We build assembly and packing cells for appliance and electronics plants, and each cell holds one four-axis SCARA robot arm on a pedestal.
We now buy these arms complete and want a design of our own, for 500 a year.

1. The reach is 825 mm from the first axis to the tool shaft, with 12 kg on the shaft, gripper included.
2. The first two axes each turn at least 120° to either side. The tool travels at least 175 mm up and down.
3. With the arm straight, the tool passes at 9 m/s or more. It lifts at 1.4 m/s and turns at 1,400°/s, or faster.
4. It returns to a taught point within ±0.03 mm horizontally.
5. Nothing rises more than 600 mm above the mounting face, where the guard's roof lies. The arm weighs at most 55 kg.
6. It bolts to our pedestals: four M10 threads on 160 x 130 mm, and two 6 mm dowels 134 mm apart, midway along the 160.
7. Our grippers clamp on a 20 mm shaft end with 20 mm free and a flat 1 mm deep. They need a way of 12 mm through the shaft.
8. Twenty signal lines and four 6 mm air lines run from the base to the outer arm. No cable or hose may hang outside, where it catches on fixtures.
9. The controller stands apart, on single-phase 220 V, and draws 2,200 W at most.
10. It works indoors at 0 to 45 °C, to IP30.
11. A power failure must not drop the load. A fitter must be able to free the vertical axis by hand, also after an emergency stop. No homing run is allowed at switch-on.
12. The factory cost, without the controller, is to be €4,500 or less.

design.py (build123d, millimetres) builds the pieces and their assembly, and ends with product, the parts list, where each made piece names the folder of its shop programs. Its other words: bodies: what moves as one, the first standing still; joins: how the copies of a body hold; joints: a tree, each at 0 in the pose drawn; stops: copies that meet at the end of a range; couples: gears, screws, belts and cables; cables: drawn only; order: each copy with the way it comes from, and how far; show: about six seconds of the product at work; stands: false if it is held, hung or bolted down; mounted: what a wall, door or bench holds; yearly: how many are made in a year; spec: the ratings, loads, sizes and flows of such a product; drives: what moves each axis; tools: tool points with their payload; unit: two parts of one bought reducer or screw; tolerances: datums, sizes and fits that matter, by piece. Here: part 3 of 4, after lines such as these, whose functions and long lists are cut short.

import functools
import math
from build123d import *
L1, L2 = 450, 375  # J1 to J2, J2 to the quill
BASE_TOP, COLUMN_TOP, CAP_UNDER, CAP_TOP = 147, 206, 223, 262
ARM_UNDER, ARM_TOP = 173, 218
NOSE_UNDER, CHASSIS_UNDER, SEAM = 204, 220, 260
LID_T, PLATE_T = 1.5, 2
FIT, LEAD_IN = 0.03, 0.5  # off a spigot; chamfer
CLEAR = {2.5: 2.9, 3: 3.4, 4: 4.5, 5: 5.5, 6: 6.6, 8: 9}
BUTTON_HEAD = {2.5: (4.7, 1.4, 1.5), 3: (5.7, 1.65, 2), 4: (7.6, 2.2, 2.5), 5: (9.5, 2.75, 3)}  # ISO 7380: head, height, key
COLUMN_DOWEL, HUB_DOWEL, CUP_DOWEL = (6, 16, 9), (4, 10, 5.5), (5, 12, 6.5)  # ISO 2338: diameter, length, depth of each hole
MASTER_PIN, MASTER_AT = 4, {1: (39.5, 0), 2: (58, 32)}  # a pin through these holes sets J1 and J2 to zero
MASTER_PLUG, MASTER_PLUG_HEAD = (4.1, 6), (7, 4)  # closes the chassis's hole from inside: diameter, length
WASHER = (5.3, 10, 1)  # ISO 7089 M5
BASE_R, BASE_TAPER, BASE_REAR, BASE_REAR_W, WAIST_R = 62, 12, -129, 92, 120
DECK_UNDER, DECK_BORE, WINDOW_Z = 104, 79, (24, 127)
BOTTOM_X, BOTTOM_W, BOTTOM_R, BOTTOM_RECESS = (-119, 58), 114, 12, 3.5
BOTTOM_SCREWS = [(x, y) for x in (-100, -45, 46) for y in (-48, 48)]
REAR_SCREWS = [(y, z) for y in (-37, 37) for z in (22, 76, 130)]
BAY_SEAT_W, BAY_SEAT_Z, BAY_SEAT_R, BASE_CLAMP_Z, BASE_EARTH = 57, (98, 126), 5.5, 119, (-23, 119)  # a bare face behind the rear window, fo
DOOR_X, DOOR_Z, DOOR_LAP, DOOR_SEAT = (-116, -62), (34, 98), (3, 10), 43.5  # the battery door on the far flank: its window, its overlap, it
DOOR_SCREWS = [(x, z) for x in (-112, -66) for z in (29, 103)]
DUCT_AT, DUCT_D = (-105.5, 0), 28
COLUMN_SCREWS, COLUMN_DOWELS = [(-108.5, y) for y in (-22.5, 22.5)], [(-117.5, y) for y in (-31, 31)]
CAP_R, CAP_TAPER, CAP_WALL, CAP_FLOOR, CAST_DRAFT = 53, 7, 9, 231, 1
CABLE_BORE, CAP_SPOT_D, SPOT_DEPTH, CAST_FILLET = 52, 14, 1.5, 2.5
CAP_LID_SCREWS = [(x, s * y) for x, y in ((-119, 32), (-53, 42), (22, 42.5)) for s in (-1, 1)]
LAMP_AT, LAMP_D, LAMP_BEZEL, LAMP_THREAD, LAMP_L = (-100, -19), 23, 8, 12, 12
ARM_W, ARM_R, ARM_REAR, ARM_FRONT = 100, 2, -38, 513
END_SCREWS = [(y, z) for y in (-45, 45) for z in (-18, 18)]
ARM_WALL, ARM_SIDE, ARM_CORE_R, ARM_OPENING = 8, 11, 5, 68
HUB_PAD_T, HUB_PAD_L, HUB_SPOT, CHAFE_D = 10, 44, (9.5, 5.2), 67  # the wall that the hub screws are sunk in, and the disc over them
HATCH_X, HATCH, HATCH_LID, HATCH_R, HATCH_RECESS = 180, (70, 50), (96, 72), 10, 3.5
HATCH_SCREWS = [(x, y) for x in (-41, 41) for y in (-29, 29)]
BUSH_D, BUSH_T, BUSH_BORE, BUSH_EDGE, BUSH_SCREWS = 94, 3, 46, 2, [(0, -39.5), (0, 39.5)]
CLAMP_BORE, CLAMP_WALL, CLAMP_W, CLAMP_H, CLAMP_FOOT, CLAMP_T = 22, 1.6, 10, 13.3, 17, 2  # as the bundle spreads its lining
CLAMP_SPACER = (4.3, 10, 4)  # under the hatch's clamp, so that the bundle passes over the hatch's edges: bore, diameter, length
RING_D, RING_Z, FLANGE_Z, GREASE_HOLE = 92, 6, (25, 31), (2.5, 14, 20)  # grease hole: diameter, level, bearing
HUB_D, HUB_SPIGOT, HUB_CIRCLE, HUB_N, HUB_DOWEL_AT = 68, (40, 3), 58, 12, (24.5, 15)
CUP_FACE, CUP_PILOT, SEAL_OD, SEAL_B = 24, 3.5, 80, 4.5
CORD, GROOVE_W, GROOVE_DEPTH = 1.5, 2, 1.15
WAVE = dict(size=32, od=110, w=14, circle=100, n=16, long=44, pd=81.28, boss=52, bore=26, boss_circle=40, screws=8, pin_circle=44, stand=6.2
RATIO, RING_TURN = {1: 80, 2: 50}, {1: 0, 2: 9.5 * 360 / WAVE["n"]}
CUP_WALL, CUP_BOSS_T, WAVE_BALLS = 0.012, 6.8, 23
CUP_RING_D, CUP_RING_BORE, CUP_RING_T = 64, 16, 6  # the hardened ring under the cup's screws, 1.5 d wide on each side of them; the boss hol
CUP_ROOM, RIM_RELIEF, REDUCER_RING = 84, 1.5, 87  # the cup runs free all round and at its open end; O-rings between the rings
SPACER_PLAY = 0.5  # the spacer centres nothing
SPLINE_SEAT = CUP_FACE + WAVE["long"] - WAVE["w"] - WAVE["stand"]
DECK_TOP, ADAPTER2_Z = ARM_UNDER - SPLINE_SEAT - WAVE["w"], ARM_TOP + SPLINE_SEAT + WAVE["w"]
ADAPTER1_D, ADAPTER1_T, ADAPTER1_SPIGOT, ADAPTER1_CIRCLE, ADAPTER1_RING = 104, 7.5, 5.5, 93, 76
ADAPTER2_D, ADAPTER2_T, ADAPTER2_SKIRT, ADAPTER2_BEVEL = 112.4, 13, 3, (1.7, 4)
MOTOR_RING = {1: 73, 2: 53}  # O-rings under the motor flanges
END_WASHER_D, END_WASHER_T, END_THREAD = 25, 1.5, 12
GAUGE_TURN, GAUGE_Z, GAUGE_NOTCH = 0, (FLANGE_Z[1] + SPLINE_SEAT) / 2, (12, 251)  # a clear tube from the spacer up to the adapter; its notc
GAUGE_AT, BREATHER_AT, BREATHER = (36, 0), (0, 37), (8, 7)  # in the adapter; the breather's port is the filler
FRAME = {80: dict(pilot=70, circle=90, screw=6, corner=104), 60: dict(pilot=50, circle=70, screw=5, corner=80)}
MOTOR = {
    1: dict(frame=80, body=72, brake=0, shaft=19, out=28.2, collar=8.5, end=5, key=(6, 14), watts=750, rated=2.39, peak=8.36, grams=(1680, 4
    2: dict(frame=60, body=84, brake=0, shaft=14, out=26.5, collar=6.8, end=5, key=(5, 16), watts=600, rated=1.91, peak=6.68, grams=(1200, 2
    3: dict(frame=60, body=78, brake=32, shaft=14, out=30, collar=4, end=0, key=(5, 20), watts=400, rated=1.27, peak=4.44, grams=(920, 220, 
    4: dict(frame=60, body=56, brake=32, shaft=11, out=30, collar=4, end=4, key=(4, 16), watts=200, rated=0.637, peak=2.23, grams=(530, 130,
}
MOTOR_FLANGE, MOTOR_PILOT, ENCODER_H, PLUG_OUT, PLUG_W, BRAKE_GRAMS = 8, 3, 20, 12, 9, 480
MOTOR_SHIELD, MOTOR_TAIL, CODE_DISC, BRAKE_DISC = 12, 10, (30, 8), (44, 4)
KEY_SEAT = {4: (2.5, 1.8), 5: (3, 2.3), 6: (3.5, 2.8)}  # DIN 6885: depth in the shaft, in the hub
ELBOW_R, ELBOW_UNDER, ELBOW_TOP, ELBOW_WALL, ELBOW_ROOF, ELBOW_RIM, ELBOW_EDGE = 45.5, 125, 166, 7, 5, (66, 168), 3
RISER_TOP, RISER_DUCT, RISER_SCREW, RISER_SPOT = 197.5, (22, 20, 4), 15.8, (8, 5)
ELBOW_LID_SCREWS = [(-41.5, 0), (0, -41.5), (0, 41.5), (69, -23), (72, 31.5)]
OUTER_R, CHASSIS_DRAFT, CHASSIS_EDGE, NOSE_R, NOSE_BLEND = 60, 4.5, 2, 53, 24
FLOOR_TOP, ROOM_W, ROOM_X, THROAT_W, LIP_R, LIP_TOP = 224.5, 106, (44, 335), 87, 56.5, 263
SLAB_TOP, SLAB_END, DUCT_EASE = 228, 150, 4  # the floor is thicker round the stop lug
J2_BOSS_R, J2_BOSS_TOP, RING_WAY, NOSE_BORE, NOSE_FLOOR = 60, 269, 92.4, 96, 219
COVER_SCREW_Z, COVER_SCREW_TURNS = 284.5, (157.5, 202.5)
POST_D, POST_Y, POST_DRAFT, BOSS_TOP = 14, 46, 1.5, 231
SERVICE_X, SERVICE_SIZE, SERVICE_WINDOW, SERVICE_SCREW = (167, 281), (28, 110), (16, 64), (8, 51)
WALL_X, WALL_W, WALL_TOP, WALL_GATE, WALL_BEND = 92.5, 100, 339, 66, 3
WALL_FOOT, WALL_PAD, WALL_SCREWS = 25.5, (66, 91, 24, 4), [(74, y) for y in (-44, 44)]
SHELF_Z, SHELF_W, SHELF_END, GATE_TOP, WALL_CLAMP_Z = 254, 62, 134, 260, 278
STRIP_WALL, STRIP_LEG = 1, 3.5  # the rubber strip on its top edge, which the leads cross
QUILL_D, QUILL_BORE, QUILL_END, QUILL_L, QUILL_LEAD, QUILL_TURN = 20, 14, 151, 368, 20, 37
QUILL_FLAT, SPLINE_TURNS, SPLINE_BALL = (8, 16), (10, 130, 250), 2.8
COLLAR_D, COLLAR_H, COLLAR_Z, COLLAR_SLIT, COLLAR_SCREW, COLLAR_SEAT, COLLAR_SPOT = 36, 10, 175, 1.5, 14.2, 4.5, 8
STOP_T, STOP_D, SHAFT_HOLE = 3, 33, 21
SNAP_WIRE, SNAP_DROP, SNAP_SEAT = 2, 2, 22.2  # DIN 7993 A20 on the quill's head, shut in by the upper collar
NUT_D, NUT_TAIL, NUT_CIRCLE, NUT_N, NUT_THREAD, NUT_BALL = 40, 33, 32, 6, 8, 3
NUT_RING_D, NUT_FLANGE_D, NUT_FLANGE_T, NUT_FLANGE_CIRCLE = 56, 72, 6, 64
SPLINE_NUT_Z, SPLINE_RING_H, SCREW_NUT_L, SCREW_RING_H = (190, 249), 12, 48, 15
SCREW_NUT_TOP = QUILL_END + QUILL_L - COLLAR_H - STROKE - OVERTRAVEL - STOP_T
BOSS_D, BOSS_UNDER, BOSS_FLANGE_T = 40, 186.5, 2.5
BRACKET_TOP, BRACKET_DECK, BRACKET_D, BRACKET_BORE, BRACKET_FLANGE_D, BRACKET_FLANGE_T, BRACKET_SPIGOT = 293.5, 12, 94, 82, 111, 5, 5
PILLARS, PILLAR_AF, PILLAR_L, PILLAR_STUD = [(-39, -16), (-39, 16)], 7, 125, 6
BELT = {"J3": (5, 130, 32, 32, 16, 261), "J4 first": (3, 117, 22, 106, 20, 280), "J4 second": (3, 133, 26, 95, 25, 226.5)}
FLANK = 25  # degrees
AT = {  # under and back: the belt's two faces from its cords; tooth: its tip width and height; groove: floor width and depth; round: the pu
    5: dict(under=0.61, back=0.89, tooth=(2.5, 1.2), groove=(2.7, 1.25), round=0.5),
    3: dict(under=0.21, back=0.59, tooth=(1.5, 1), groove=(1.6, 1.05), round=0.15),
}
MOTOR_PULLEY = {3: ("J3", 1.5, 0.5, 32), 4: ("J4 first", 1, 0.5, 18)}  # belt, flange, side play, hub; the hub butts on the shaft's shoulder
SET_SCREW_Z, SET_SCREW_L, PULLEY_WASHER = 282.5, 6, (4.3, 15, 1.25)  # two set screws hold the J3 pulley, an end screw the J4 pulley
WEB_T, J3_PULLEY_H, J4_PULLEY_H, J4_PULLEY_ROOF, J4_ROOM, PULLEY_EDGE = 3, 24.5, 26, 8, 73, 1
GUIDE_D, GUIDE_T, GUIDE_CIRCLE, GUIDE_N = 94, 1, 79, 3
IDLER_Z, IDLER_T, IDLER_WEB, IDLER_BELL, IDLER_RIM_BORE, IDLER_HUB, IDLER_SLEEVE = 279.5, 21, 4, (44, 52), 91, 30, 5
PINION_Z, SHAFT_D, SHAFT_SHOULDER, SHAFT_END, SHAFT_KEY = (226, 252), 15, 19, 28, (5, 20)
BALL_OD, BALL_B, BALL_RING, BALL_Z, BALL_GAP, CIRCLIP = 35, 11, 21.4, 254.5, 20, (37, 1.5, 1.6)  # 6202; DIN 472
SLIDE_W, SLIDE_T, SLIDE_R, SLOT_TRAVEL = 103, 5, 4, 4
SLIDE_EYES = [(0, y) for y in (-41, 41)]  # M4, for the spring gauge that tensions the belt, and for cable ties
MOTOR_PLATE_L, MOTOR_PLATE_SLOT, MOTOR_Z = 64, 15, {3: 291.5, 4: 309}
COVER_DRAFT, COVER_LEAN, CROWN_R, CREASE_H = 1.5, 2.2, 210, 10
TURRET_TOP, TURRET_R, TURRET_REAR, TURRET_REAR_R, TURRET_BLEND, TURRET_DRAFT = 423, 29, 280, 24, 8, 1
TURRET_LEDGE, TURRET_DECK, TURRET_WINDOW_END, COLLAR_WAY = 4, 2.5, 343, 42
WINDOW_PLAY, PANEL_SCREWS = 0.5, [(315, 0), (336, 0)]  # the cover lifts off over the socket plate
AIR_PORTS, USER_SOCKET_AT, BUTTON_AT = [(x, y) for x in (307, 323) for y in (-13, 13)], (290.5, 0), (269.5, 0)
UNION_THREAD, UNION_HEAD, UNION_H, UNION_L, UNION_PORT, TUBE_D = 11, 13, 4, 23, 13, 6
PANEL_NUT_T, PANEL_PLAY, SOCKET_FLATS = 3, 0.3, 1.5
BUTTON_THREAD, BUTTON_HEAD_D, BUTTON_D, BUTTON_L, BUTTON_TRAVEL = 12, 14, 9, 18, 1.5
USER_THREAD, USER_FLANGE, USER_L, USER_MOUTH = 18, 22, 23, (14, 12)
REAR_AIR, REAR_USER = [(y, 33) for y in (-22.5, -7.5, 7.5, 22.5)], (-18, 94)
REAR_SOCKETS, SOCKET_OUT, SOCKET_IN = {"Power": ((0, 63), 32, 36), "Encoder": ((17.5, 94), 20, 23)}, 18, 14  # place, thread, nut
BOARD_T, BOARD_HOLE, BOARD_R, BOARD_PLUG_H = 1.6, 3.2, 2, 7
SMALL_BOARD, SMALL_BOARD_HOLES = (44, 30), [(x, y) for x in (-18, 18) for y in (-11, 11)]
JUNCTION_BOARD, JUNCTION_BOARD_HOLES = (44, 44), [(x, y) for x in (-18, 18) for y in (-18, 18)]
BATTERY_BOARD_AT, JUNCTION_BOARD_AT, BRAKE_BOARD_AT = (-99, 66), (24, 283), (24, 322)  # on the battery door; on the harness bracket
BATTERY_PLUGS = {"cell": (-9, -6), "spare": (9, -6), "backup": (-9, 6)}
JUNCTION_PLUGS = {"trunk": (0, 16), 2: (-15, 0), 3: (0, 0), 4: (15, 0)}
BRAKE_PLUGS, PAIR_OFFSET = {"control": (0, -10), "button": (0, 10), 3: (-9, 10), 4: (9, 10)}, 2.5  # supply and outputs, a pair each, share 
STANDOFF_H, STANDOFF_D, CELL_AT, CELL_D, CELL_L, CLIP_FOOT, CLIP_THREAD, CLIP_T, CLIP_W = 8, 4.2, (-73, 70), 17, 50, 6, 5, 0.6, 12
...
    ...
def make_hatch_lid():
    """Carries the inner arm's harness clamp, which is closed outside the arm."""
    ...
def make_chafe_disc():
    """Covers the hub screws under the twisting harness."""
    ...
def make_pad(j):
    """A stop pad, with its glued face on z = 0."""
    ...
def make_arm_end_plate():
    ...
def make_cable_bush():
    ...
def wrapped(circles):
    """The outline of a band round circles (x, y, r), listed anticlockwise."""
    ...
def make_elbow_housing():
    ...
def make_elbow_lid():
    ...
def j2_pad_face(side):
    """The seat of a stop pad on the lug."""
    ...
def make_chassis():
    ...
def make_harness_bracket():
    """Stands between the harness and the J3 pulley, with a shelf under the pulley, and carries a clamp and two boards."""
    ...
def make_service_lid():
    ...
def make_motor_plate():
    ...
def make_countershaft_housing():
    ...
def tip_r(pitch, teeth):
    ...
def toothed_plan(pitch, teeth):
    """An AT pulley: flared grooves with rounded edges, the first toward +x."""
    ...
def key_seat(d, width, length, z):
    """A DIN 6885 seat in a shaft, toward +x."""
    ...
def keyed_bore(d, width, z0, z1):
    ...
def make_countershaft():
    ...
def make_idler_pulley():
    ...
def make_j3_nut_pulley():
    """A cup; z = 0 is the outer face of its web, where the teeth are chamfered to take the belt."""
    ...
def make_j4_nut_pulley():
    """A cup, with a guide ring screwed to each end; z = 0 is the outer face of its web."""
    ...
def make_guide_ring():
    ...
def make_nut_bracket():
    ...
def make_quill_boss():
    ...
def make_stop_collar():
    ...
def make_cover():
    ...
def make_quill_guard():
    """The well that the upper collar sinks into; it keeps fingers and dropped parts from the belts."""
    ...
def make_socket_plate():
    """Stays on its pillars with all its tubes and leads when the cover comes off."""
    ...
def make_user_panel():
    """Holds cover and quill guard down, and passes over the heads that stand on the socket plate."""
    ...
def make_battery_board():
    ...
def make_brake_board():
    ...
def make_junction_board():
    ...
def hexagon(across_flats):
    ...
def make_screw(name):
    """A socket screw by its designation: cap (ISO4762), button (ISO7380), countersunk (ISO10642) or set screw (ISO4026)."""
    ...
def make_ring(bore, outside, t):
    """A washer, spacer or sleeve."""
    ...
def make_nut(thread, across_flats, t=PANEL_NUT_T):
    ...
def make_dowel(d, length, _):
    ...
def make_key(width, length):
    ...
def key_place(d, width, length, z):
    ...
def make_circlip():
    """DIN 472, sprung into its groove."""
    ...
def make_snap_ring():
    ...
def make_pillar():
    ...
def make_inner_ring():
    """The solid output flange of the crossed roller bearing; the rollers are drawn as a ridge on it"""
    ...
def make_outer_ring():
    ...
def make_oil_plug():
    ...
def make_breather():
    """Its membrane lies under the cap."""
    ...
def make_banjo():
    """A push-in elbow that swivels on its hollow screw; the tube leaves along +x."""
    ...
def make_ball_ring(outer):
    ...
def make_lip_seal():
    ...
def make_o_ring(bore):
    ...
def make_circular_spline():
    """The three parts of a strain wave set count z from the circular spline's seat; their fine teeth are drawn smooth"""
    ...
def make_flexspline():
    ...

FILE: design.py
def make_wave_generator(j):
    """The cam floats on its hub by an Oldham coupling; the three are drawn as one"""
    w = WAVE
    ball, track, rim, face, end = 0.07 * w["pd"], 0.41 * w["pd"], 0.475 * w["pd"], w["w"] - 0.3, w["w"] + w["stand"]
    with BuildPart() as plug:
        turn([(0, 0), (rim, 0), (rim, face), (track + 0.4 * ball, face), (track + 0.4 * ball, face / 2), (track - 0.4 * ball, face / 2), (track - 0.4 * ball, face),
              (w["oldham"] / 2, face), (w["oldham"] / 2, end - w["stand"] / 2), (w["hub"] / 2, end - w["stand"] / 2), (w["hub"] / 2, end), (0, end)])
        with Locations(*[(x, y, face / 2) for x, y in bolt_circle(2 * track, WAVE_BALLS)]):
            Sphere(ball / 2)
        keyed_bore(MOTOR[j]["shaft"], MOTOR[j]["key"][0], 0, end)
    return plug.part


# ======== Bought parts: servo motors, with the flange on z = 0, the shaft toward +z and the plugs toward +x
# Their windings, bearings and oil seals are left undrawn

def motor_plan(frame, relieved=True):
    with BuildSketch() as plan:
        Rectangle(frame, frame)
        Circle(FRAME[frame]["corner"] / 2, mode=Mode.INTERSECT)
        if relieved:  # for the screws and their driver
            with Locations(*[(x + math.copysign(4, x), y + math.copysign(4, y)) for x, y in MOTOR_SCREWS[frame]]):
                RectangleRounded(20, 20, 6, mode=Mode.SUBTRACT)
    return plan.sketch


def plug_z(j):
    """Where the power, the encoder and the brake plug lie along the motor."""
    rear = -MOTOR[j]["body"] - MOTOR[j]["brake"]
    return PLUG_W / 2 + 2 - MOTOR[j]["body"], rear - PLUG_W / 2 - 1, rear + PLUG_W / 2 + 2


def motor_plug(frame, z):
    raise_up(oblong(frame / 2 - 6, frame / 2 + PLUG_OUT, PLUG_W, 1.5), z - PLUG_W / 2, z + PLUG_W / 2)


def make_stator(j):
    m = MOTOR[j]
    frame, body = m["frame"], m["body"]
    with BuildPart() as stator:
        raise_up(motor_plan(frame, False), -MOTOR_FLANGE, 0)
        raise_up(motor_plan(frame), -body, -MOTOR_FLANGE)
        turn(ring_profile(frame / 2, FRAME[frame]["pilot"] - FIT, MOTOR_PILOT, 0.3))
        motor_plug(frame, plug_z(j)[0])
        holes(top(0), MOTOR_SCREWS[frame], CLEAR[FRAME[frame]["screw"]], MOTOR_FLANGE)
        holes(top(0), [(0, 0)], m["shaft"] + 3 + 2 * FIT, MOTOR_SHIELD)
        holes(top(-MOTOR_SHIELD), [(0, 0)], frame / 2 + 1, body - 2 * MOTOR_SHIELD)
        holes(under(-body), [(0, 0)], MOTOR_TAIL + 2 * FIT, MOTOR_SHIELD)
    return stator.part


def motor_key(j):
    m = MOTOR[j]
    return m["shaft"], *m["key"], (m["collar"] + m["out"]) / 2


def make_rotor(j):
    m = MOTOR[j]
    r, magnets, tail, rear = m["shaft"] / 2, m["frame"] / 4, MOTOR_TAIL / 2, -m["body"] - m["brake"]
    with BuildPart() as rotor:
        turn([(0, m["out"]), (r - LEAD_IN, m["out"]), (r, m["out"] - LEAD_IN), (r, m["collar"]), (r + 1.5, m["collar"]), (r + 1.5, -MOTOR_SHIELD - 0.2), (magnets, -MOTOR_SHIELD - 0.2),
              (magnets, MOTOR_SHIELD + 0.2 - m["body"]), (tail, MOTOR_SHIELD + 0.2 - m["body"]), (tail, rear - CODE_DISC[1]), (0, rear - CODE_DISC[1])])
        raise_up(disc(CODE_DISC[0]), rear - CODE_DISC[1] - 1, rear - CODE_DISC[1])
        if m["brake"]:
            raise_up(disc(BRAKE_DISC[0]), -m["body"] - 1 - BRAKE_DISC[1], -m["body"] - 1)
        if m["end"]:
            holes(top(m["out"]), [(0, 0)], m["end"], END_THREAD)
        key_seat(*motor_key(j))
    return rotor.part


def make_brake(j):
    m = MOTOR[j]
    with BuildPart() as brake:
        raise_up(motor_plan(m["frame"]), -m["body"] - m["brake"], -m["body"])
        motor_plug(m["frame"], plug_z(j)[2])
        holes(top(-m["body"]), [(0, 0)], BRAKE_DISC[0] + 2, BRAKE_DISC[1] + 1.2)
        holes(top(-m["body"]), [(0, 0)], MOTOR_TAIL + 1, m["brake"])
    return brake.part


def make_encoder(j):
    m = MOTOR[j]
    rear, r = -m["body"] - m["brake"], m["frame"] / 2 - 4
    with BuildPart() as encoder:
        turn([(r - 3, rear), (r, rear), (r, rear - ENCODER_H + 3), (r - 3, rear - ENCODER_H), (0, rear - ENCODER_H), (0, rear - CODE_DISC[1] - 2), (r - 3, rear - CODE_DISC[1] - 2)])
        motor_plug(m["frame"], plug_z(j)[1])
    return encoder.part


# ======== Bought parts: belts, motor pulleys and the screw-spline unit

def belt_path(name):
    """Pitch radii, centre distance, and the slant and length of the straight runs."""
    pitch, _, n1, n2 = BELT[name][:4]
    r1, r2, c = pitch_r(pitch, n1), pitch_r(pitch, n2), centre_distance(name)
    slant = math.asin((r1 - r2) / c)
    return r1, r2, c, slant, c * math.cos(slant)


def belt_point(name, s, h):
    """The point s along the loop, clockwise from the top of the driver, and h outside the pitch line."""
    r1, r2, c, a, run = belt_path(name)
    wrap = r2 * (math.pi - 2 * a)
    s %= BELT[name][0] * BELT[name][1]
    if s < run:
        return (r1 + h) * math.sin(a) + s * math.cos(a), (r1 + h) * math.cos(a) - s * math.sin(a)
    if s < run + wrap:
        return shifted([polar(r2 + h, math.degrees(math.pi / 2 - a - (s - run) / r2))], (c, 0))[0]
    if s < 2 * run + wrap:
        return c + (r2 + h) * math.sin(a) - (s - run - wrap) * math.cos(a), -(r2 + h) * math.cos(a) - (s - run - wrap) * math.sin(a)
    return polar(r1 + h, math.degrees(a - math.pi / 2 - (s - 2 * run - wrap) / r1))


def mesh(name, driven_turn):
    """Where the belt's first tooth lies, and how the driver stands, when the driven pulley stands at this angle."""
    r1, r2, _, a, run = belt_path(name)
    first = (run + (math.pi / 2 - a - math.radians(driven_turn)) * r2) % BELT[name][0]
    return first, math.degrees(math.pi / 2 - a - first / r1) % (360 / BELT[name][2])


def make_belt(name, driven_turn):
    pitch, teeth, _, _, width, z = BELT[name]
    r1, r2, c = belt_path(name)[:3]
    form, first = AT[pitch], mesh(name, driven_turn)[0]
    half, high = form["tooth"][0] / 2, form["tooth"][1]
    tooth = [(-half - high * slope(FLANK), 0), (-half, high), (half, high), (half + high * slope(FLANK), 0)]
    with BuildSketch() as plan:
        add(wrapped([(0, 0, r1 + form["back"]), (c, 0, r2 + form["back"])]))
        Polygon(*[belt_point(name, first + k * pitch + u, -form["under"] - depth) for k in range(teeth) for u, depth in tooth][::-1], align=None, mode=Mode.SUBTRACT)
    with BuildPart() as belt:
        raise_up(plan.sketch, z, z + width)
    return belt.part


def set_screw_faces():
    """The ends of the J3 pulley's set screws: one bears on the key, the other on the shaft."""
    r, key = MOTOR[3]["shaft"] / 2, MOTOR[3]["key"][0]
    return [cover_screw_face(tip + SET_SCREW_L, angle, SET_SCREW_Z) for tip, angle in ((r + key - KEY_SEAT[key][0], 0), (r, 90))]


def pulley_under(j):
    name, flange, play, _ = MOTOR_PULLEY[j]
    return BELT[name][5] - play - flange


def make_motor_pulley(j):
    name, flange, play, hub = MOTOR_PULLEY[j]
    pitch, _, teeth, _, width, z = BELT[name]
    z0, z1, rim, shoulder = z - play, z + width + play, tip_r(pitch, teeth) + 0.6 * pitch, MOTOR_Z[j] - MOTOR[j]["collar"]
    with BuildPart() as pulley:
        raise_up(disc(2 * rim), z0 - flange, z0)
        raise_up(toothed_plan(pitch, teeth), z0, z1)
        turn([(0, z1), (rim, z1), (rim, z1 + flange), (hub / 2, z1 + flange), (hub / 2, shoulder), (0, shoulder)])
        keyed_bore(MOTOR[j]["shaft"], MOTOR[j]["key"][0], z0 - flange, shoulder)
        for face in [] if MOTOR[j]["end"] else set_screw_faces():
            holes(face.offset(SET_SCREW_L), [(0, 0)], 4, 2 * SET_SCREW_L + 1)
    return pulley.part


def make_quill():
    """Hollow screw-spline shaft; its ball thread is left undrawn"""
    with BuildPart() as quill:
        turn([(r, QUILL_END + z) for r, z in ring_profile(QUILL_BORE, QUILL_D, QUILL_L)])
        holes(under(QUILL_END), [polar(QUILL_D / 2, a) for a in SPLINE_TURNS], SPLINE_BALL, QUILL_L)
        raise_up(oblong(-QUILL_D, QUILL_D, 2, y=-QUILL_D / 2), *(QUILL_END + z for z in QUILL_FLAT), mode=Mode.SUBTRACT)
        with Locations((0, 0, QUILL_END + QUILL_L - SNAP_DROP)):
            Torus(QUILL_D / 2, SNAP_WIRE / 2 + FIT, mode=Mode.SUBTRACT)
    return quill.part


def nut_profile(z0, z1, track, tail=0):
    """A nut whose own bearing's balls are drawn as a ridge at the height track"""
    bore, r = QUILL_D / 2 + FIT, NUT_D / 2
    low = [(NUT_TAIL / 2, z0), (NUT_TAIL / 2, tail), (r, tail)] if tail else [(r - LEAD_IN, z0), (r, z0 + LEAD_IN)]
    return [(bore, z0), *low, (r, track - NUT_BALL), (r + NUT_BALL, track), (r, track + NUT_BALL), (r, z1 - LEAD_IN), (r - LEAD_IN, z1), (bore, z1)]


def make_nut_ring(seat, depth):
    """The flanged outer ring of a nut's angular contact bearing."""
    bore, r, track, face = NUT_D / 2 + 0.1, (NUT_RING_D - FIT) / 2, seat - depth / 3, seat + NUT_FLANGE_T
    with BuildPart() as ring:
        turn([(bore, seat - depth), (r - LEAD_IN, seat - depth), (r, seat - depth + LEAD_IN), (r, seat), (NUT_FLANGE_D / 2, seat), (NUT_FLANGE_D / 2, face), (bore, face),
              (bore, track + NUT_BALL), (bore + NUT_BALL, track), (bore, track - NUT_BALL)])
        holes(top(face), NUT_FLANGE_SCREWS, CLEAR[4], NUT_FLANGE_T)
    return ring.part


def make_screw_nut():
    with BuildPart() as nut:
        turn(nut_profile(SCREW_NUT_TOP - SCREW_NUT_L, SCREW_NUT_TOP, BRACKET_TOP - SCREW_RING_H / 3))
        holes(under(SCREW_NUT_TOP - SCREW_NUT_L), NUT_SCREWS, 4, NUT_THREAD)
    return nut.part


def make_spline_nut():
    z0, z1 = SPLINE_NUT_Z
    with BuildPart() as nut:
        turn(nut_profile(z0, z1, NOSE_FLOOR - SPLINE_RING_H / 3, NOSE_FLOOR - SPLINE_RING_H))
        for a in SPLINE_TURNS:  # the rows of balls, drawn as rods
            raise_up(disc(SPLINE_BALL - 2 * FIT, *polar(QUILL_D / 2, a + QUILL_TURN)), z0 + 2, z1 - 2)
        holes(top(z1), NUT_SCREWS, 4, NUT_THREAD)
    return nut.part

# ======== Bought parts: what sits in panels, with the panel's front on z = 0

def make_lamp():
    with BuildPart() as lamp:
        turn([(0, -LAMP_L), (LAMP_THREAD / 2, -LAMP_L), (LAMP_THREAD / 2, 0), (LAMP_D / 2, 0), (LAMP_D / 2, LAMP_BEZEL), (0, LAMP_BEZEL)])
    return lamp.part


def make_lamp_dome():
    with BuildPart() as dome:
        with Locations((0, 0, LAMP_BEZEL)):
            Sphere(LAMP_D / 2 - 0.3, arc_size1=0, align=MIN)
    return dome.part


def make_union():
    """Bulkhead union with a push-in port at each end."""
    r, tube = UNION_THREAD / 2, TUBE_D / 2
    with BuildPart() as union:
        turn([(tube, -UNION_L), (r, -UNION_L), (r, 0), (UNION_HEAD / 2, 0), (UNION_HEAD / 2, UNION_H - 1), (r - 0.5, UNION_H - 1), (r - 0.5, UNION_H), (tube, UNION_H),
              (tube, UNION_H - UNION_PORT), (tube - 1, UNION_H - UNION_PORT), (tube - 1, UNION_PORT - UNION_L), (tube, UNION_PORT - UNION_L)])
    return union.part


def make_button_body():
    r, head = BUTTON_THREAD / 2, BUTTON_HEAD_D / 2
    with BuildPart() as body:
        turn([(0, -BUTTON_L), (r - 1, -BUTTON_L), (r - 1, -BUTTON_THREAD), (r, -BUTTON_THREAD), (r, 0), (head, 0), (head, 0.7), (head - 0.8, 1.5), (0, 1.5)])
        holes(top(1.5), [(0, 0)], BUTTON_D + 0.2, 2.5 + BUTTON_TRAVEL)
        for x in (-2.5, 2.5):  # tabs for push-on terminals 2.8 x 0.5
            raise_up(oblong(x - 0.25, x + 0.25, 2.8), -BUTTON_L - 5, -BUTTON_L)
    return body.part


def make_button():
    with BuildPart() as button:
        raise_up(disc(BUTTON_D), -1, 1.8)
        fillet(button.edges().sort_by(Axis.Z)[-1], 0.25)
    return button.part


def make_user_socket():
    """Push-pull socket; its contacts and latch groove are left undrawn"""
    mouth, depth = USER_MOUTH
    with BuildPart() as socket:
        raise_up(flatted(USER_THREAD), -USER_L, 0)
        turn([(0, 0), (USER_FLANGE / 2, 0), (USER_FLANGE / 2, 1), (USER_FLANGE / 2 - 1, 2), (0, 2)])
        holes(top(2), [(0, 0)], mouth, depth, LEAD_IN)
        raise_up(oblong(0, mouth / 2 + 1, 2), 2 - depth, 2, mode=Mode.SUBTRACT)  # keyway
    return socket.part


def make_round_socket(thread):
    """Screw-locked socket; one ring of its pins is drawn"""
    r = thread / 2
    with BuildPart() as socket:
        raise_up(flatted(thread), -SOCKET_IN, 0)
        turn([(0, 0), (r + 2, 0), (r + 2, 3), (r - 1, 3), (r - 1, SOCKET_OUT), (r - 2.5, SOCKET_OUT), (r - 2.5, 4), (0, 4)])
        for x, y in bolt_circle(thread / 2, 8):  # pins
            raise_up(disc(1.5, x, y), 4, SOCKET_OUT - 4)
        raise_up(oblong(r - 3.5, r - 2, 2), 4, SOCKET_OUT - 1)  # key
    return socket.part


def make_lug():
    """Crimped ring terminal; the wire leaves along +x."""
    with BuildPart() as lug:
        raise_up(disc(8.5), 0, LUG_T)
        raise_up(oblong(0, LUG_L / 2, 3.4), 0, LUG_T)
        holes(top(LUG_T), [(0, 0)], 4.3, LUG_T)
        with BuildSketch(facing_x(LUG_L - 10.5, 1)):
            with Locations((0, LUG_SLEEVE / 2)):
                Circle(LUG_SLEEVE / 2)
        extrude(amount=10.5)
    return lug.part


def band(bore, t, width, height):
    """A round band about x, at this height."""
    with BuildSketch(facing_x(-width / 2, 1)) as section:
        with Locations((0, height)):
            Circle(bore / 2 + t)
            Circle(bore / 2, mode=Mode.SUBTRACT)
    extrude(section.sketch, amount=width)


def make_harness_clamp(nut=True):
    """A P-clip that opens to go round the bundle; its screw draws it shut."""
    with BuildPart() as clamp:
        band(CLAMP_BORE, CLAMP_WALL, CLAMP_W, CLAMP_H)
        raise_up(oblong(-CLAMP_W / 2, CLAMP_W / 2, CLAMP_FOOT + 7, y=CLAMP_FOOT / 2 + 1.5), 0, CLAMP_T)
        if nut:
            raise_up(disc(8, 0, CLAMP_FOOT), 0, 5)
        holes(under(0), [(0, CLAMP_FOOT)], 4 if nut else CLEAR[4], 5)
    return clamp.part


def make_master_hole_plug():
    """Its ribs are drawn as a plain shank"""
    (shank, length), (head, high), c = MASTER_PLUG, MASTER_PLUG_HEAD, LEAD_IN
    with BuildPart() as plug:
        turn([(0, -length), (shank / 2 - c, -length), (shank / 2, c - length), (shank / 2, 0), (head / 2, 0), (head / 2, high), (0, high)])
    return plug.part


def make_edge_strip():
    """A U-channel along y; z = 0 is the edge that it sits on."""
    with BuildPart() as strip:
        with BuildSketch(Plane.XZ) as section:
            with Locations((0, -STRIP_LEG)):
                Rectangle(PLATE_T + 2 * STRIP_WALL, STRIP_LEG + STRIP_WALL, align=MIN[1:])
                fillet(section.vertices().group_by(Axis.Y)[-1], STRIP_WALL)
                Rectangle(PLATE_T, STRIP_LEG, align=MIN[1:], mode=Mode.SUBTRACT)
        extrude(amount=WALL_W / 2, both=True)
    return strip.part


def make_cable_tie(bore):
    """A tie on a post with a stud; its ratchet head is left undrawn"""
    with BuildPart() as tie:
        band(bore, 1, TIE_W, TIE_H)
        raise_up(hexagon(PILLAR_AF), 0, TIE_H - bore / 2 - 0.1)
        raise_up(disc(4), -TIE_STUD, 0)
    return tie.part


def make_cell_clip():
    """Its foot is closed toward the cell, so that no screw can reach it."""
    middle = CLIP_FOOT + CLIP_T / 2 + CELL_D / 2
    with BuildPart() as clip:
        band(CELL_D, CLIP_T, CLIP_W, middle)
        raise_up(oblong(-CLIP_W, CLIP_W, 0.8 * CELL_D), middle, middle + CELL_D, mode=Mode.SUBTRACT)
        raise_up(disc(7), 0, CLIP_FOOT + CLIP_T / 2)
        holes(under(0), [(0, 0)], 3, CLIP_THREAD)
    return clip.part


def make_cell():
    with BuildPart() as cell:
        with Locations((0, 0, CLIP_FOOT + CLIP_T / 2 + CELL_D / 2)):
            Cylinder(CELL_D / 2, CELL_L, rotation=(0, 90, 0))
    return cell.part


# ======== Places

FLIP = Rot(180, 0, 0)
J1, J2 = Pos(0, 0, ARM_UNDER) * FLIP, Pos(L1, 0, ARM_TOP)
BASE, ELBOW, NOSE = Pos(0, 0, 0), Pos(L1, 0, 0), Pos(L1 + L2, 0, 0)
STACK = {1: J1, 2: J2}
RINGS = {j: STACK[j] * Rot(0, 0, RING_TURN[j]) for j in STACK}
GEARS = {j: STACK[j] * Pos(0, 0, SPLINE_SEAT) for j in STACK}
REDUCER_SEALS = [STACK[j] * Pos(0, 0, z) for j in STACK for z in (FLANGE_Z[1] + GROOVE_DEPTH / 2, SPLINE_SEAT - GROOVE_DEPTH / 2)] + [Pos(L1, 0, ADAPTER2_Z + GROOVE_DEPTH / 2)]
CHAFE_DISCS = [stack * Pos(0, 0, -HUB_PAD_T) * FLIP for stack in STACK.values()]
ADAPTER1_Z = DECK_UNDER - ADAPTER1_T
SHAFT_TURN = mesh("J4 second", 0)[1]
ROTOR_TURN = {3: mesh("J3", 0)[1], 4: mesh("J4 first", SHAFT_TURN)[1]}
SHAFT = Pos(L1 + SHAFT_X, 0, 0) * Rot(0, 0, SHAFT_TURN)
PULLEY = {j: Pos(L1 + MOTOR_X[j], 0, 0) * Rot(0, 0, ROTOR_TURN[j]) for j in (3, 4)}
ROTOR = {1: Pos(0, 0, ADAPTER1_Z), 2: Pos(L1, 0, ADAPTER2_Z + ADAPTER2_T) * FLIP, **{j: PULLEY[j] * Pos(0, 0, MOTOR_Z[j]) * FLIP for j in (3, 4)}}
STATOR = {1: ROTOR[1] * Rot(0, 0, 180), 2: ROTOR[2], 3: Pos(L1 + MOTOR_X[3], 0, MOTOR_Z[3]) * Rot(0, 180, 0), 4: Pos(L1 + MOTOR_X[4], 0, MOTOR_Z[4]) * FLIP}
QUILL = NOSE * Rot(0, 0, QUILL_TURN)
COLLARS = [QUILL * Pos(0, 0, z) for z in (COLLAR_Z, QUILL_END + QUILL_L - COLLAR_H)]
J3_PULLEY, J4_PULLEY = NOSE * Pos(0, 0, SCREW_NUT_TOP - SCREW_NUT_L - WEB_T), NOSE * Pos(0, 0, SPLINE_NUT_Z[1] + WEB_T) * FLIP
GUIDES = [J4_PULLEY * Pos(0, 0, J4_PULLEY_H), J4_PULLEY * FLIP]
BOTTOM_Z, HATCH_Z = BOTTOM_RECESS - LID_T, ARM_UNDER + HATCH_RECESS - LID_T
REAR, PANEL, LAMP = facing_x(BASE_REAR - PLATE_T, -1), top(DECK_FACE), Pos(*LAMP_AT, CAP_TOP + LID_T)
DOOR = facing_y(DOOR_SEAT + PLATE_T, -1).location
BUSHES = [Pos(0, 0, ARM_TOP), Pos(L1, 0, ARM_UNDER) * FLIP]
END_PLATES = [facing_x(x, way).location * Pos(0, way * ARM_MIDDLE, 0) for x, way in ((ARM_REAR, -1), (ARM_FRONT, 1))]
CLAMPS = [Pos(HATCH_X, 0, HATCH_Z + LID_T + CLAMP_SPACER[2]), ELBOW * Plane((WALL_X, RISE_AT[1], WALL_CLAMP_Z), (0, 0, 1), (-1, 0, 0)).location]
BASE_CLAMP = Plane((BAY_SEAT_X, DUCT_AT[1], BASE_CLAMP_Z), (0, 0, 1), (-1, 0, 0)).location
TIES = [Pos(L1 + MOTOR_X[4] + x, y, MOTOR_Z[4]) for x, y in SLIDE_EYES]
BOARDS = {"Battery": (DOOR * Pos(*BATTERY_BOARD_AT, STANDOFF_H) * Rot(0, 0, 90), SMALL_BOARD_HOLES, BATTERY_PLUGS),
          **{name: (ELBOW * Plane((WALL_X + PLATE_T - STANDOFF_H, *at), (0, -1, 0), (-1, 0, 0)).location, *layout)
             for name, at, *layout in (("Junction", JUNCTION_BOARD_AT, JUNCTION_BOARD_HOLES, JUNCTION_PLUGS), ("Brake", BRAKE_BOARD_AT, SMALL_BOARD_HOLES, BRAKE_PLUGS))}}
CELL = DOOR * Pos(*CELL_AT, PLATE_T) * Rot(0, 0, 90)
BANJOS = [J2 * Rot(0, 0, GAUGE_TURN) * Pos((WAVE["od"] - SPACER_PLAY) / 2, 0, GAUGE_Z) * Rot(0, 90, 0) * Rot(0, 0, 180), ELBOW * Pos(*GAUGE_AT, ADAPTER2_Z + ADAPTER2_T)]
LUGS = [Plane((BAY_SEAT_X - LUG_T, *BASE_EARTH), (0, 0, -1), (-1, 0, 0)).location, ELBOW * Pos(*ARM_EARTH, BOSS_TOP + LUG_T) * Rot(0, 0, -90),
        Pos(*INNER_EARTH, ARM_TOP - ARM_WALL - EARTH_BOSS[1] - LUG_T) * Rot(0, 180, 0)]


def on(frame, face, points):
    return [frame * spot for spot in spots(face, points)]


UNIONS = [place * Rot(0, 0, 30) for place in on(BASE, REAR, REAR_AIR)] + on(ELBOW, PANEL, AIR_PORTS)
USER_SOCKETS = on(BASE, REAR, [REAR_USER]) + on(ELBOW, PANEL, [USER_SOCKET_AT])
SOCKETS = {name: on(BASE, REAR, [at])[0] for name, (at, *_) in REAR_SOCKETS.items()}
BUTTON = on(ELBOW, PANEL, [BUTTON_AT])[0]
BEHIND, BELOW = (Pos(0, 0, -t - PANEL_NUT_T) for t in (PLATE_T, TURRET_DECK))  # a nut on the connector plate, on the socket plate

SCREWS = {  # with a zinc flake coat; those of the two reducer stacks are of class 12.9
    "J1 housing screw, thread lock": ("ISO4762 M4x45", on(J1, under(FLANGE_Z[0]), SPLINE_SCREWS[1])),
    **{f"J{j} hub screw, thread lock": ("ISO4762 M5x14", on(STACK[j], under(HUB_SPOT[1] - HUB_PAD_T), HUB_SCREWS)) for j in STACK},
    **{f"J{j} flexspline screw, thread lock": ("ISO4762 M8x25", on(STACK[j], top(CUP_FACE + CUP_BOSS_T + CUP_RING_T), CUP_SCREWS)) for j in STACK},
    **{f"J{j} shaft screw, thread lock": ("ISO4762 M5x12", on(GEARS[j], under(-END_WASHER_T), [(0, 0)])) for j in STACK},
    **{f"J{j} motor screw": (size, on(STATOR[j], under(-MOTOR_FLANGE), MOTOR_SCREWS[MOTOR[j]["frame"]]))
       for j, size in ((1, "ISO4762 M6x14"), (2, "ISO4762 M5x14"), (3, "ISO4762 M5x14"), (4, "ISO4762 M5x14"))},
    "J1 adapter screw, thread lock": ("ISO4762 M5x14", on(BASE, under(ADAPTER1_Z), ADAPTER1_SCREWS)),
    "J2 housing screw, thread lock": ("ISO4762 M4x50", on(ELBOW, top(ADAPTER2_Z), HOUSING2_SCREWS)),
    "J2 adapter screw, thread lock": ("ISO4762 M4x60", on(ELBOW, top(ADAPTER2_Z + ADAPTER2_T), ADAPTER2_SCREWS)),
    "Spacer plug, thread sealant": ("ISO4026 M5x8", on(RINGS[1], gauge_face().offset(-1), [(0, 0)])),
    "Column screw": ("ISO4762 M8x40", on(BASE, top(CAP_FLOOR - SPOT_DEPTH), COLUMN_SCREWS)),
    "Cap lid screw, thread lock": ("ISO7380 M2.5x6", on(BASE, top(CAP_TOP + LID_T), CAP_LID_SCREWS)),
    "Bottom cover screw, thread lock": ("ISO7380 M3x6", on(BASE, under(BOTTOM_Z), BOTTOM_SCREWS)),
    "Battery door screw, nylon patch lock": ("ISO7380 M3x8", on(DOOR, under(0), DOOR_SCREWS)),
    "Cell clip screw, thread lock": ("ISO7380 M3x6", on(DOOR, under(0), [CELL_AT])),
    **{f"{name} board screw": ("ISO7380 M3x6", on(place, top(BOARD_T), mounting)) for name, (place, mounting, _) in BOARDS.items()},
    "Connector plate screw, thread lock": ("ISO7380 M4x8", on(BASE, REAR, REAR_SCREWS)),
    "Earth screw": ("ISO7380 M4x8", [place * Pos(0, 0, LUG_T) for place in LUGS[:2]]),
    "Base clamp screw, thread lock": ("ISO7380 M4x8", on(BASE_CLAMP, top(CLAMP_T), [(0, CLAMP_FOOT)])),
    "Inner arm earth screw": ("ISO7380 M4x6", on(LUGS[2], top(LUG_T), [(0, 0)])),
    "End plate screw, thread lock": ("ISO10642 M3x8", [spot for place in END_PLATES for spot in on(place, top(PLATE_T), END_SCREWS)]),
    "Bush screw, thread lock": ("ISO10642 M3x8", [spot for place in BUSHES for spot in on(place, top(BUSH_T), BUSH_SCREWS)]),
    "Chafe disc screw, thread lock": ("ISO10642 M3x8", [place * Pos(0, 0, PLATE_T) for place in CHAFE_DISCS]),
    "Hatch screw, thread lock": ("ISO7380 M3x6", on(BASE, under(HATCH_Z), shifted(HATCH_SCREWS, (HATCH_X, 0)))),
    "Hatch clamp screw, thread lock": ("ISO7380 M4x10", on(BASE, under(HATCH_Z), [(HATCH_X, CLAMP_FOOT)])),
    "Clamp screw, thread lock": ("ISO7380 M4x6", on(CLAMPS[1], under(-PLATE_T), [(0, CLAMP_FOOT)])),
    "Harness bracket screw, thread lock": ("ISO7380 M4x8", on(ELBOW, top(BOSS_TOP + PLATE_T), WALL_SCREWS)),
    "Riser screw": ("ISO4762 M4x35", on(ELBOW, top(SLAB_TOP - RISER_SPOT[1]), RISER_SCREWS)),
    "Elbow lid screw, thread lock": ("ISO7380 M2.5x6", on(ELBOW, under(ELBOW_UNDER - LID_T), ELBOW_LID_SCREWS)),
    "Service lid screw, thread lock": ("ISO7380 M2.5x6", on(ELBOW, under(CHASSIS_UNDER - LID_T), SERVICE_SCREWS)),
    **{f"{name} screw": ("ISO4762 M5x16", on(ELBOW, top(z + WASHER[2]), points)) for name, (points, _), z in zip(("J3 plate", "J4 plate", "Countershaft housing"), POSTS, SLIDE_TOPS)},
    "J3 pulley set screw, thread lock": (f"ISO4026 M4x{SET_SCREW_L}", [PULLEY[3] * face.location for face in set_screw_faces()]),
    "J4 shaft screw, thread lock": ("ISO4762 M4x12", on(PULLEY[4], under(pulley_under(4) - PULLEY_WASHER[2]), [(0, 0)])),
    "Idler screw, thread lock": ("ISO4762 M5x12", on(SHAFT, top(BALL_TOP + SHAFT_END + END_WASHER_T), [(0, 0)])),
    "J3 nut pulley screw, thread lock": ("ISO10642 M4x10", on(J3_PULLEY, under(0), NUT_SCREWS)),
    "J4 nut pulley screw, thread lock": ("ISO10642 M4x10", on(J4_PULLEY, under(0), NUT_SCREWS)),
    "Guide ring screw, thread lock": ("ISO7380 M2.5x6", [spot for place in GUIDES for spot in on(place, top(GUIDE_T), GUIDE_SCREWS)]),
    "Screw nut flange screw": ("ISO4762 M4x16", on(NOSE, top(BRACKET_TOP + NUT_FLANGE_T), NUT_FLANGE_SCREWS)),
    "Spline nut flange screw": ("ISO4762 M4x16", on(NOSE, top(NOSE_FLOOR + NUT_FLANGE_T), NUT_FLANGE_SCREWS)),
    "Bracket screw": ("ISO4762 M4x16", on(NOSE, top(LIP_TOP + BRACKET_FLANGE_T), BRACKET_SCREWS)),
    "Quill boss screw": ("ISO7380 M3x10", on(NOSE, under(NOSE_UNDER - BOSS_FLANGE_T), BOSS_SCREWS)),
    "Collar screw, thread lock": ("ISO4762 M4x12", [place * Pos(COLLAR_SCREW, -COLLAR_SEAT, COLLAR_H / 2) * Rot(90, 0, 0) for place in COLLARS]),
    "Cover screw, nylon patch lock": ("ISO7380 M4x10", [ELBOW * Rot(0, 0, a) * Pos(OUTER_R - (COVER_SCREW_Z - SEAM - BUTTON_HEAD[4][0] / 2) * slope(COVER_DRAFT), 0, COVER_SCREW_Z) * Rot(0, 90, 0) for a in COVER_SCREW_TURNS]),
    "Socket plate screw, nylon patch lock": ("ISO7380 M4x10", on(NOSE, PANEL, PILLARS)),
    "Panel screw, nylon patch lock": ("ISO10642 M3x8", on(ELBOW, top(TURRET_TOP), PANEL_SCREWS)),
}


def screws(name):
    size, places = SCREWS[name]
    return [place * make_screw(size) for place in places]


if __name__ == "__main__":
    seal, outer_ring, inner_ring, spacer, cup_ring = make_lip_seal(), make_outer_ring(), make_inner_ring(), make_reducer_spacer(), make_flexspline_ring()
    end_washer, motor_plate, bush, end_plate, chafe_disc = make_ring(5.3, END_WASHER_D, END_WASHER_T), make_motor_plate(), make_cable_bush(), make_arm_end_plate(), make_chafe_disc()
    dowel, hub_dowel, clamp, union, union_nut, lug = make_dowel(*COLUMN_DOWEL), make_dowel(*HUB_DOWEL), make_harness_clamp(), make_union(), make_nut(UNION_THREAD, UNION_HEAD), make_lug()
    user_socket, user_nut, washer, lock_washer = make_user_socket(), make_nut(USER_THREAD, USER_FLANGE), make_ring(*WASHER), make_ring(4.3, 8, LUG_T)
    collar, stop_washer, service_lid, pillar, guide_ring = make_stop_collar(), make_ring(SHAFT_HOLE + 1, STOP_D, STOP_T), make_service_lid(), make_pillar(), make_guide_ring()
    ball_outer, ball_inner, standoff, reducer_seal = make_ball_ring(True), make_ball_ring(False), make_ring(3, STANDOFF_D, STANDOFF_H), make_o_ring(REDUCER_RING)
    cup_dowel, oil_plug, banjo = make_dowel(*CUP_DOWEL), make_oil_plug(), make_banjo()
    ball_places = [SHAFT * Pos(0, 0, z) for z in (BALL_Z, BALL_Z + BALL_B + BALL_GAP)]
    assembly = Compound(children=[
        BASE * make_base(),  # Base-1
        Pos(0, 0, BOTTOM_Z) * make_bottom_cover(),  # Bottom cover-1
        facing_x(BASE_REAR - PLATE_T, 1).location * make_connector_plate(),  # Connector plate-1
        DOOR * make_battery_door(),  # Battery door-1
        BASE * make_shoulder_cap(),  # Shoulder cap-1
        Pos(0, 0, CAP_TOP) * make_cap_lid(),  # Cap lid-1
        *[Pos(x, y, COLUMN_TOP - COLUMN_DOWEL[1] / 2) * dowel for x, y in COLUMN_DOWELS],  # Dowel
        *[j1_pad_face(side).location * make_pad(1) for side in (1, -1)],  # J1 buffer
        BASE_CLAMP * make_harness_clamp(nut=False),  # Base clamp-1
        LAMP * make_lamp(),  # Status lamp-1
        LAMP * make_lamp_dome(),  # Status lamp dome-1
        LAMP * Pos(0, 0, -LID_T - PANEL_NUT_T) * make_nut(LAMP_THREAD, 14),  # Lamp nut-1
        SOCKETS["Power"] * make_round_socket(REAR_SOCKETS["Power"][1]),  # Power socket-1
        SOCKETS["Power"] * BEHIND * Rot(0, 0, 30) * make_nut(*REAR_SOCKETS["Power"][1:]),  # Power socket nut-1
        SOCKETS["Encoder"] * make_round_socket(REAR_SOCKETS["Encoder"][1]),  # Encoder socket-1
        SOCKETS["Encoder"] * BEHIND * Rot(0, 0, 30) * make_nut(*REAR_SOCKETS["Encoder"][1:]),  # Encoder socket nut-1
        *[place * user_socket for place in USER_SOCKETS],  # User socket
        *[place * back * Rot(0, 0, 30) * user_nut for place, back in zip(USER_SOCKETS, (BEHIND, BELOW))],  # User socket nut
        *[place * union for place in UNIONS],  # Air union
        *[place * (BEHIND if k < len(REAR_AIR) else BELOW) * union_nut for k, place in enumerate(UNIONS)],  # Union nut
        *[place * lug for place in LUGS],  # Earth terminal
        *[place * Pos(0, 0, -LUG_T) * lock_washer for place in LUGS],  # Earth washer
        BOARDS["Battery"][0] * make_battery_board(),  # Battery board-1
        BOARDS["Junction"][0] * make_junction_board(),  # Junction board-1
        BOARDS["Brake"][0] * make_brake_board(),  # Brake board-1
        *[spot * standoff for place, mounting, _ in BOARDS.values() for spot in on(place, top(-STANDOFF_H), mounting)],  # Standoff
        CELL * make_cell_clip(),  # Cell clip-1
        CELL * make_cell(),  # Backup cell-1
        *[place * clamp for place in CLAMPS],  # Harness clamp
        *[place * outer_ring for place in RINGS.values()],  # Crossed roller bearing outer ring
        *[stack * inner_ring for stack in STACK.values()],  # Crossed roller bearing inner ring
        *[stack * Pos(0, 0, RING_Z) * seal for stack in STACK.values()],  # Lip seal
        *[stack * Pos(*polar(*HUB_DOWEL_AT), -HUB_DOWEL[1] / 2) * hub_dowel for stack in STACK.values()],  # Hub dowel
        *[place * cup_dowel for stack in STACK.values() for place in on(stack, top(CUP_FACE - CUP_DOWEL[1] / 2), CUP_DOWELS)],  # Cup dowel
        *[place * drain_face().location * oil_plug for place in RINGS.values()],  # Oil plug
        *[place * banjo for place in BANJOS],  # Oil gauge elbow
        ELBOW * Pos(*BREATHER_AT, ADAPTER2_Z + ADAPTER2_T) * make_breather(),  # Breather-1
        *[place * spacer for place in RINGS.values()],  # Reducer spacer
        *[place * reducer_seal for place in REDUCER_SEALS],  # Reducer O-ring
        *[stack * Pos(0, 0, CUP_FACE + CUP_BOSS_T) * cup_ring for stack in STACK.values()],  # Flexspline ring
        *[GEARS[j] * Pos(0, 0, -END_WASHER_T) * end_washer for j in STACK],  # Shaft washer
        RINGS[1] * Pos(0, 0, SPLINE_SEAT) * make_circular_spline(),  # J1 circular spline-1
        GEARS[1] * make_flexspline(),  # J1 flexspline-1
        GEARS[1] * make_wave_generator(1),  # J1 wave generator-1
        ROTOR[1] * make_j1_motor_adapter(),  # J1 motor adapter-1
        Pos(0, 0, DECK_UNDER + ADAPTER1_SPIGOT / 2) * make_o_ring(ADAPTER1_RING),  # J1 adapter O-ring-1
        ROTOR[1] * Pos(0, 0, GROOVE_DEPTH / 2) * make_o_ring(MOTOR_RING[1]),  # J1 motor O-ring-1
        STATOR[1] * make_stator(1),  # J1 motor stator-1
        STATOR[1] * make_encoder(1),  # J1 motor encoder-1
        ROTOR[1] * make_rotor(1),  # J1 motor rotor-1
        ROTOR[1] * key_place(*motor_key(1)) * make_key(*MOTOR[1]["key"]),  # J1 key-1
        BASE * make_inner_arm(),  # Inner arm-1
        *[place * end_plate for place in END_PLATES],  # Arm end plate
        *[place * bush for place in BUSHES],  # Cable bush
        *[place * chafe_disc for place in CHAFE_DISCS],  # Chafe disc
        Pos(0, 0, HATCH_Z) * make_hatch_lid(),  # Hatch lid-1
        Pos(HATCH_X, CLAMP_FOOT, HATCH_Z + LID_T) * make_ring(*CLAMP_SPACER),  # Clamp spacer-1
        RINGS[2] * Pos(0, 0, SPLINE_SEAT) * make_circular_spline(),  # J2 circular spline-1
        GEARS[2] * make_flexspline(),  # J2 flexspline-1
        GEARS[2] * make_wave_generator(2),  # J2 wave generator-1
        Pos(L1, 0, ADAPTER2_Z) * make_j2_motor_adapter(),  # J2 motor adapter-1

        ROTOR[2] * Pos(0, 0, GROOVE_DEPTH / 2) * make_o_ring(MOTOR_RING[2]),  # J2 motor O-ring-1
        STATOR[2] * make_stator(2),  # J2 motor stator-1
        STATOR[2] * make_encoder(2),  # J2 motor encoder-1
        ROTOR[2] * make_rotor(2),  # J2 motor rotor-1
        ROTOR[2] * key_place(*motor_key(2)) * make_key(*MOTOR[2]["key"]),  # J2 key-1
        ELBOW * make_chassis(),  # Chassis-1
        ELBOW * Pos(*MASTER_AT[2], SLAB_TOP) * make_master_hole_plug(),  # Master hole plug-1
        ELBOW * make_elbow_housing(),  # Elbow housing-1
        Pos(L1, 0, ELBOW_UNDER - LID_T) * make_elbow_lid(),  # Elbow lid-1
        *[Pos(L1 + x, 0, CHASSIS_UNDER - LID_T) * service_lid for x in SERVICE_X],  # Service lid
        *[ELBOW * j2_pad_face(side).location * make_pad(2) for side in (1, -1)],  # J2 buffer
        ELBOW * make_harness_bracket(),  # Harness bracket-1
        ELBOW * Pos(WALL_X + PLATE_T / 2, 0, WALL_TOP) * make_edge_strip(),  # Edge strip-1
        TIES[0] * make_cable_tie(TIE_BORE[0]),  # Cable tie-1
        TIES[1] * make_cable_tie(TIE_BORE[1]),  # Small cable tie-1
        *[Pos(L1 + MOTOR_X[j], 0, MOTOR_Z[j] - SLIDE_T) * motor_plate for j in PULLEY],  # Motor plate
        *[place * washer for (points, _), z in zip(POSTS, SLIDE_TOPS) for place in on(ELBOW, top(z), points)],  # Slot washer
        STATOR[3] * make_stator(3),  # J3 motor stator-1
        STATOR[3] * make_brake(3),  # J3 motor brake-1
        STATOR[3] * make_encoder(3),  # J3 motor encoder-1
        ROTOR[3] * make_rotor(3),  # J3 motor rotor-1
        ROTOR[3] * key_place(*motor_key(3)) * make_key(*MOTOR[3]["key"]),  # J3 key-1
        PULLEY[3] * make_motor_pulley(3),  # J3 motor pulley-1
        Pos(L1 + MOTOR_X[3], 0, 0) * make_belt("J3", 0),  # J3 belt-1
        STATOR[4] * make_stator(4),  # J4 motor stator-1
        STATOR[4] * make_brake(4),  # J4 motor brake-1
        STATOR[4] * make_encoder(4),  # J4 motor encoder-1
        ROTOR[4] * make_rotor(4),  # J4 motor rotor-1
        ROTOR[4] * key_place(*motor_key(4)) * make_key(*MOTOR[4]["key"]),  # J4 key-1
        PULLEY[4] * make_motor_pulley(4),  # J4 motor pulley-1
        PULLEY[4] * Pos(0, 0, pulley_under(4) - PULLEY_WASHER[2]) * make_ring(*PULLEY_WASHER),  # J4 shaft washer-1
        Pos(L1 + MOTOR_X[4], 0, 0) * make_belt("J4 first", SHAFT_TURN),  # J4 first belt-1
        Pos(L1 + SHAFT_X, 0, 0) * make_countershaft_housing(),  # Countershaft housing-1
        SHAFT * make_countershaft(),  # Countershaft-1
        *[place * ball_outer for place in ball_places],  # Ball bearing outer ring
        *[place * ball_inner for place in ball_places],  # Ball bearing inner ring
        SHAFT * Pos(0, 0, BALL_Z + BALL_B) * make_ring(SHAFT_D + 0.2, SHAFT_SHOULDER, BALL_GAP),  # Bearing spacer-1
        ball_places[1] * Pos(0, 0, BALL_B) * make_circlip(),  # Circlip-1
        SHAFT * Pos(0, 0, BALL_TOP) * make_ring(SHAFT_D + 0.2, SHAFT_SHOULDER, IDLER_SLEEVE),  # Idler sleeve-1
        SHAFT * key_place(SHAFT_D, *SHAFT_KEY, SHAFT_KEY_Z) * make_key(*SHAFT_KEY),  # Idler key-1
        SHAFT * make_idler_pulley(),  # Idler pulley-1
        SHAFT * Pos(0, 0, BALL_TOP + SHAFT_END) * end_washer,  # Idler washer-1
        Pos(L1 + SHAFT_X, 0, 0) * make_belt("J4 second", 0),  # J4 second belt-1
        J4_PULLEY * make_j4_nut_pulley(),  # J4 nut pulley-1
        *[place * guide_ring for place in GUIDES],  # Guide ring
        NOSE * make_spline_nut(),  # Spline nut-1
        NOSE * make_nut_ring(NOSE_FLOOR, SPLINE_RING_H),  # Spline nut bearing ring-1
        NOSE * make_nut_bracket(),  # Nut bracket-1
        J3_PULLEY * make_j3_nut_pulley(),  # J3 nut pulley-1
        NOSE * make_screw_nut(),  # Screw nut-1
        NOSE * make_nut_ring(BRACKET_TOP, SCREW_RING_H),  # Screw nut bearing ring-1
        QUILL * make_quill(),  # Quill-1
        NOSE * make_quill_boss(),  # Quill boss-1
        *[place * collar for place in COLLARS],  # Stop collar
        *[NOSE * Pos(0, 0, z) * stop_washer for z in (SPLINE_NUT_Z[0] - STOP_T, SCREW_NUT_TOP)],  # Stop washer
        QUILL * Pos(0, 0, QUILL_END + QUILL_L - SNAP_DROP) * make_snap_ring(),  # Snap ring-1
        *[place * pillar for place in on(NOSE, top(BRACKET_TOP), PILLARS)],  # Pillar
        Pos(L1, 0, DECK_FACE - TURRET_DECK) * make_socket_plate(),  # Socket plate-1
        ELBOW * make_cover(),  # Cover-1
        NOSE * make_quill_guard(),  # Quill guard-1
        Pos(L1, 0, DECK_FACE) * make_user_panel(),  # User panel-1
        BUTTON * make_button_body(),  # Brake release switch-1
        BUTTON * make_button(),  # Brake release button-1
        BUTTON * BELOW * Rot(0, 0, 30) * make_nut(BUTTON_THREAD, 14),  # Switch nut-1
        *screws("J1 housing screw, thread lock"),  # J1 housing screw, thread lock
        *screws("J1 hub screw, thread lock"),  # J1 hub screw, thread lock
        *screws("J2 hub screw, thread lock"),  # J2 hub screw, thread lock
        *screws("J1 flexspline screw, thread lock"),  # J1 flexspline screw, thread lock
        *screws("J2 flexspline screw, thread lock"),  # J2 flexspline screw, thread lock
        *screws("J1 shaft screw, thread lock"),  # J1 shaft screw, thread lock
        *screws("J2 shaft screw, thread lock"),  # J2 shaft screw, thread lock
        *screws("J1 motor screw"),  # J1 motor screw
        *screws("J2 motor screw"),  # J2 motor screw
        *screws("J3 motor screw"),  # J3 motor screw
        *screws("J4 motor screw"),  # J4 motor screw
        *screws("J1 adapter screw, thread lock"),  # J1 adapter screw, thread lock
        *screws("J2 adapter screw, thread lock"),  # J2 adapter screw, thread lock
        *screws("J2 housing screw, thread lock"),  # J2 housing screw, thread lock
        *screws("Spacer plug, thread sealant"),  # Spacer plug, thread sealant
        *screws("Column screw"),  # Column screw
        *screws("Cap lid screw, thread lock"),  # Cap lid screw, thread lock
        *screws("Bottom cover screw, thread lock"),  # Bottom cover screw, thread lock
        *screws("Battery door screw, nylon patch lock"),  # Battery door screw, nylon patch lock
        *screws("Cell clip screw, thread lock"),  # Cell clip screw, thread lock
        *screws("Battery board screw"),  # Battery board screw
        *screws("Connector plate screw, thread lock"),  # Connector plate screw, thread lock
        *screws("Earth screw"),  # Earth screw
        *screws("Base clamp screw, thread lock"),  # Base clamp screw, thread lock
        *screws("Inner arm earth screw"),  # Inner arm earth screw
        *screws("End plate screw, thread lock"),  # End plate screw, thread lock
        *screws("Bush screw, thread lock"),  # Bush screw, thread lock
        *screws("Chafe disc screw, thread lock"),  # Chafe disc screw, thread lock
        *screws("Hatch screw, thread lock"),  # Hatch screw, thread lock
        *screws("Hatch clamp screw, thread lock"),  # Hatch clamp screw, thread lock
        *screws("Clamp screw, thread lock"),  # Clamp screw, thread lock
        *screws("Harness bracket screw, thread lock"),  # Harness bracket screw, thread lock
        *screws("Riser screw"),  # Riser screw
        *screws("Elbow lid screw, thread lock"),  # Elbow lid screw, thread lock
        *screws("Service lid screw, thread lock"),  # Service lid screw, thread lock
        *screws("Junction board screw"),  # Junction board screw
        *screws("Brake board screw"),  # Brake board screw
        *screws("J3 plate screw"),  # J3 plate screw
        *screws("J4 plate screw"),  # J4 plate screw
        *screws("Countershaft housing screw"),  # Countershaft housing screw
        *screws("J3 pulley set screw, thread lock"),  # J3 pulley set screw, thread lock
        *screws("J4 shaft screw, thread lock"),  # J4 shaft screw, thread lock
        *screws("Idler screw, thread lock"),  # Idler screw, thread lock
        *screws("J3 nut pulley screw, thread lock"),  # J3 nut pulley screw, thread lock
        *screws("J4 nut pulley screw, thread lock"),  # J4 nut pulley screw, thread lock
        *screws("Guide ring screw, thread lock"),  # Guide ring screw, thread lock
        *screws("Screw nut flange screw"),  # Screw nut flange screw
        *screws("Spline nut flange screw"),  # Spline nut flange screw
        *screws("Bracket screw"),  # Bracket screw
        *screws("Quill boss screw"),  # Quill boss screw
        *screws("Collar screw, thread lock"),  # Collar screw, thread lock
        *screws("Cover screw, nylon patch lock"),  # Cover screw, nylon patch lock
        *screws("Socket plate screw, nylon patch lock"),  # Socket plate screw, nylon patch lock
        *screws("Panel screw, nylon patch lock"),  # Panel screw, nylon patch lock
    ])


# ======== Harness: a stop is a body, a point and a heading
# It is held by three lined clamps: in the base's bay, on the inner arm's hatch and on the outer arm's bracket. About 430 mm are free to twist
# from the first to the second, and as much from there to the riser, whose duct keys the pack: under 320 degrees a metre, on wire rated for 360.
# Cap, arm and elbow housing are shallow, so the strands have no jackets between the clamps. Each is a loose, greased bunch of ETFE robot wires
# or screened pairs of 1.8 at most, which bend to ten diameters and slide on each other; the polyurethane air tubes bear a radius of 15.

X, Y, Z = Vector(1, 0, 0), Vector(0, 1, 0), Vector(0, 0, 1)
CLAMP_LEVEL, BOW_X = CLAMPS[0].position.Z + CLAMP_H, {1: HATCH_X - CLAMP_RUN - BOW_RUN, 2: HATCH_X + CLAMP_RUN + BOW_RUN, 3: L1 - CLAMP_RUN - 1.5 * BOW_RUN}
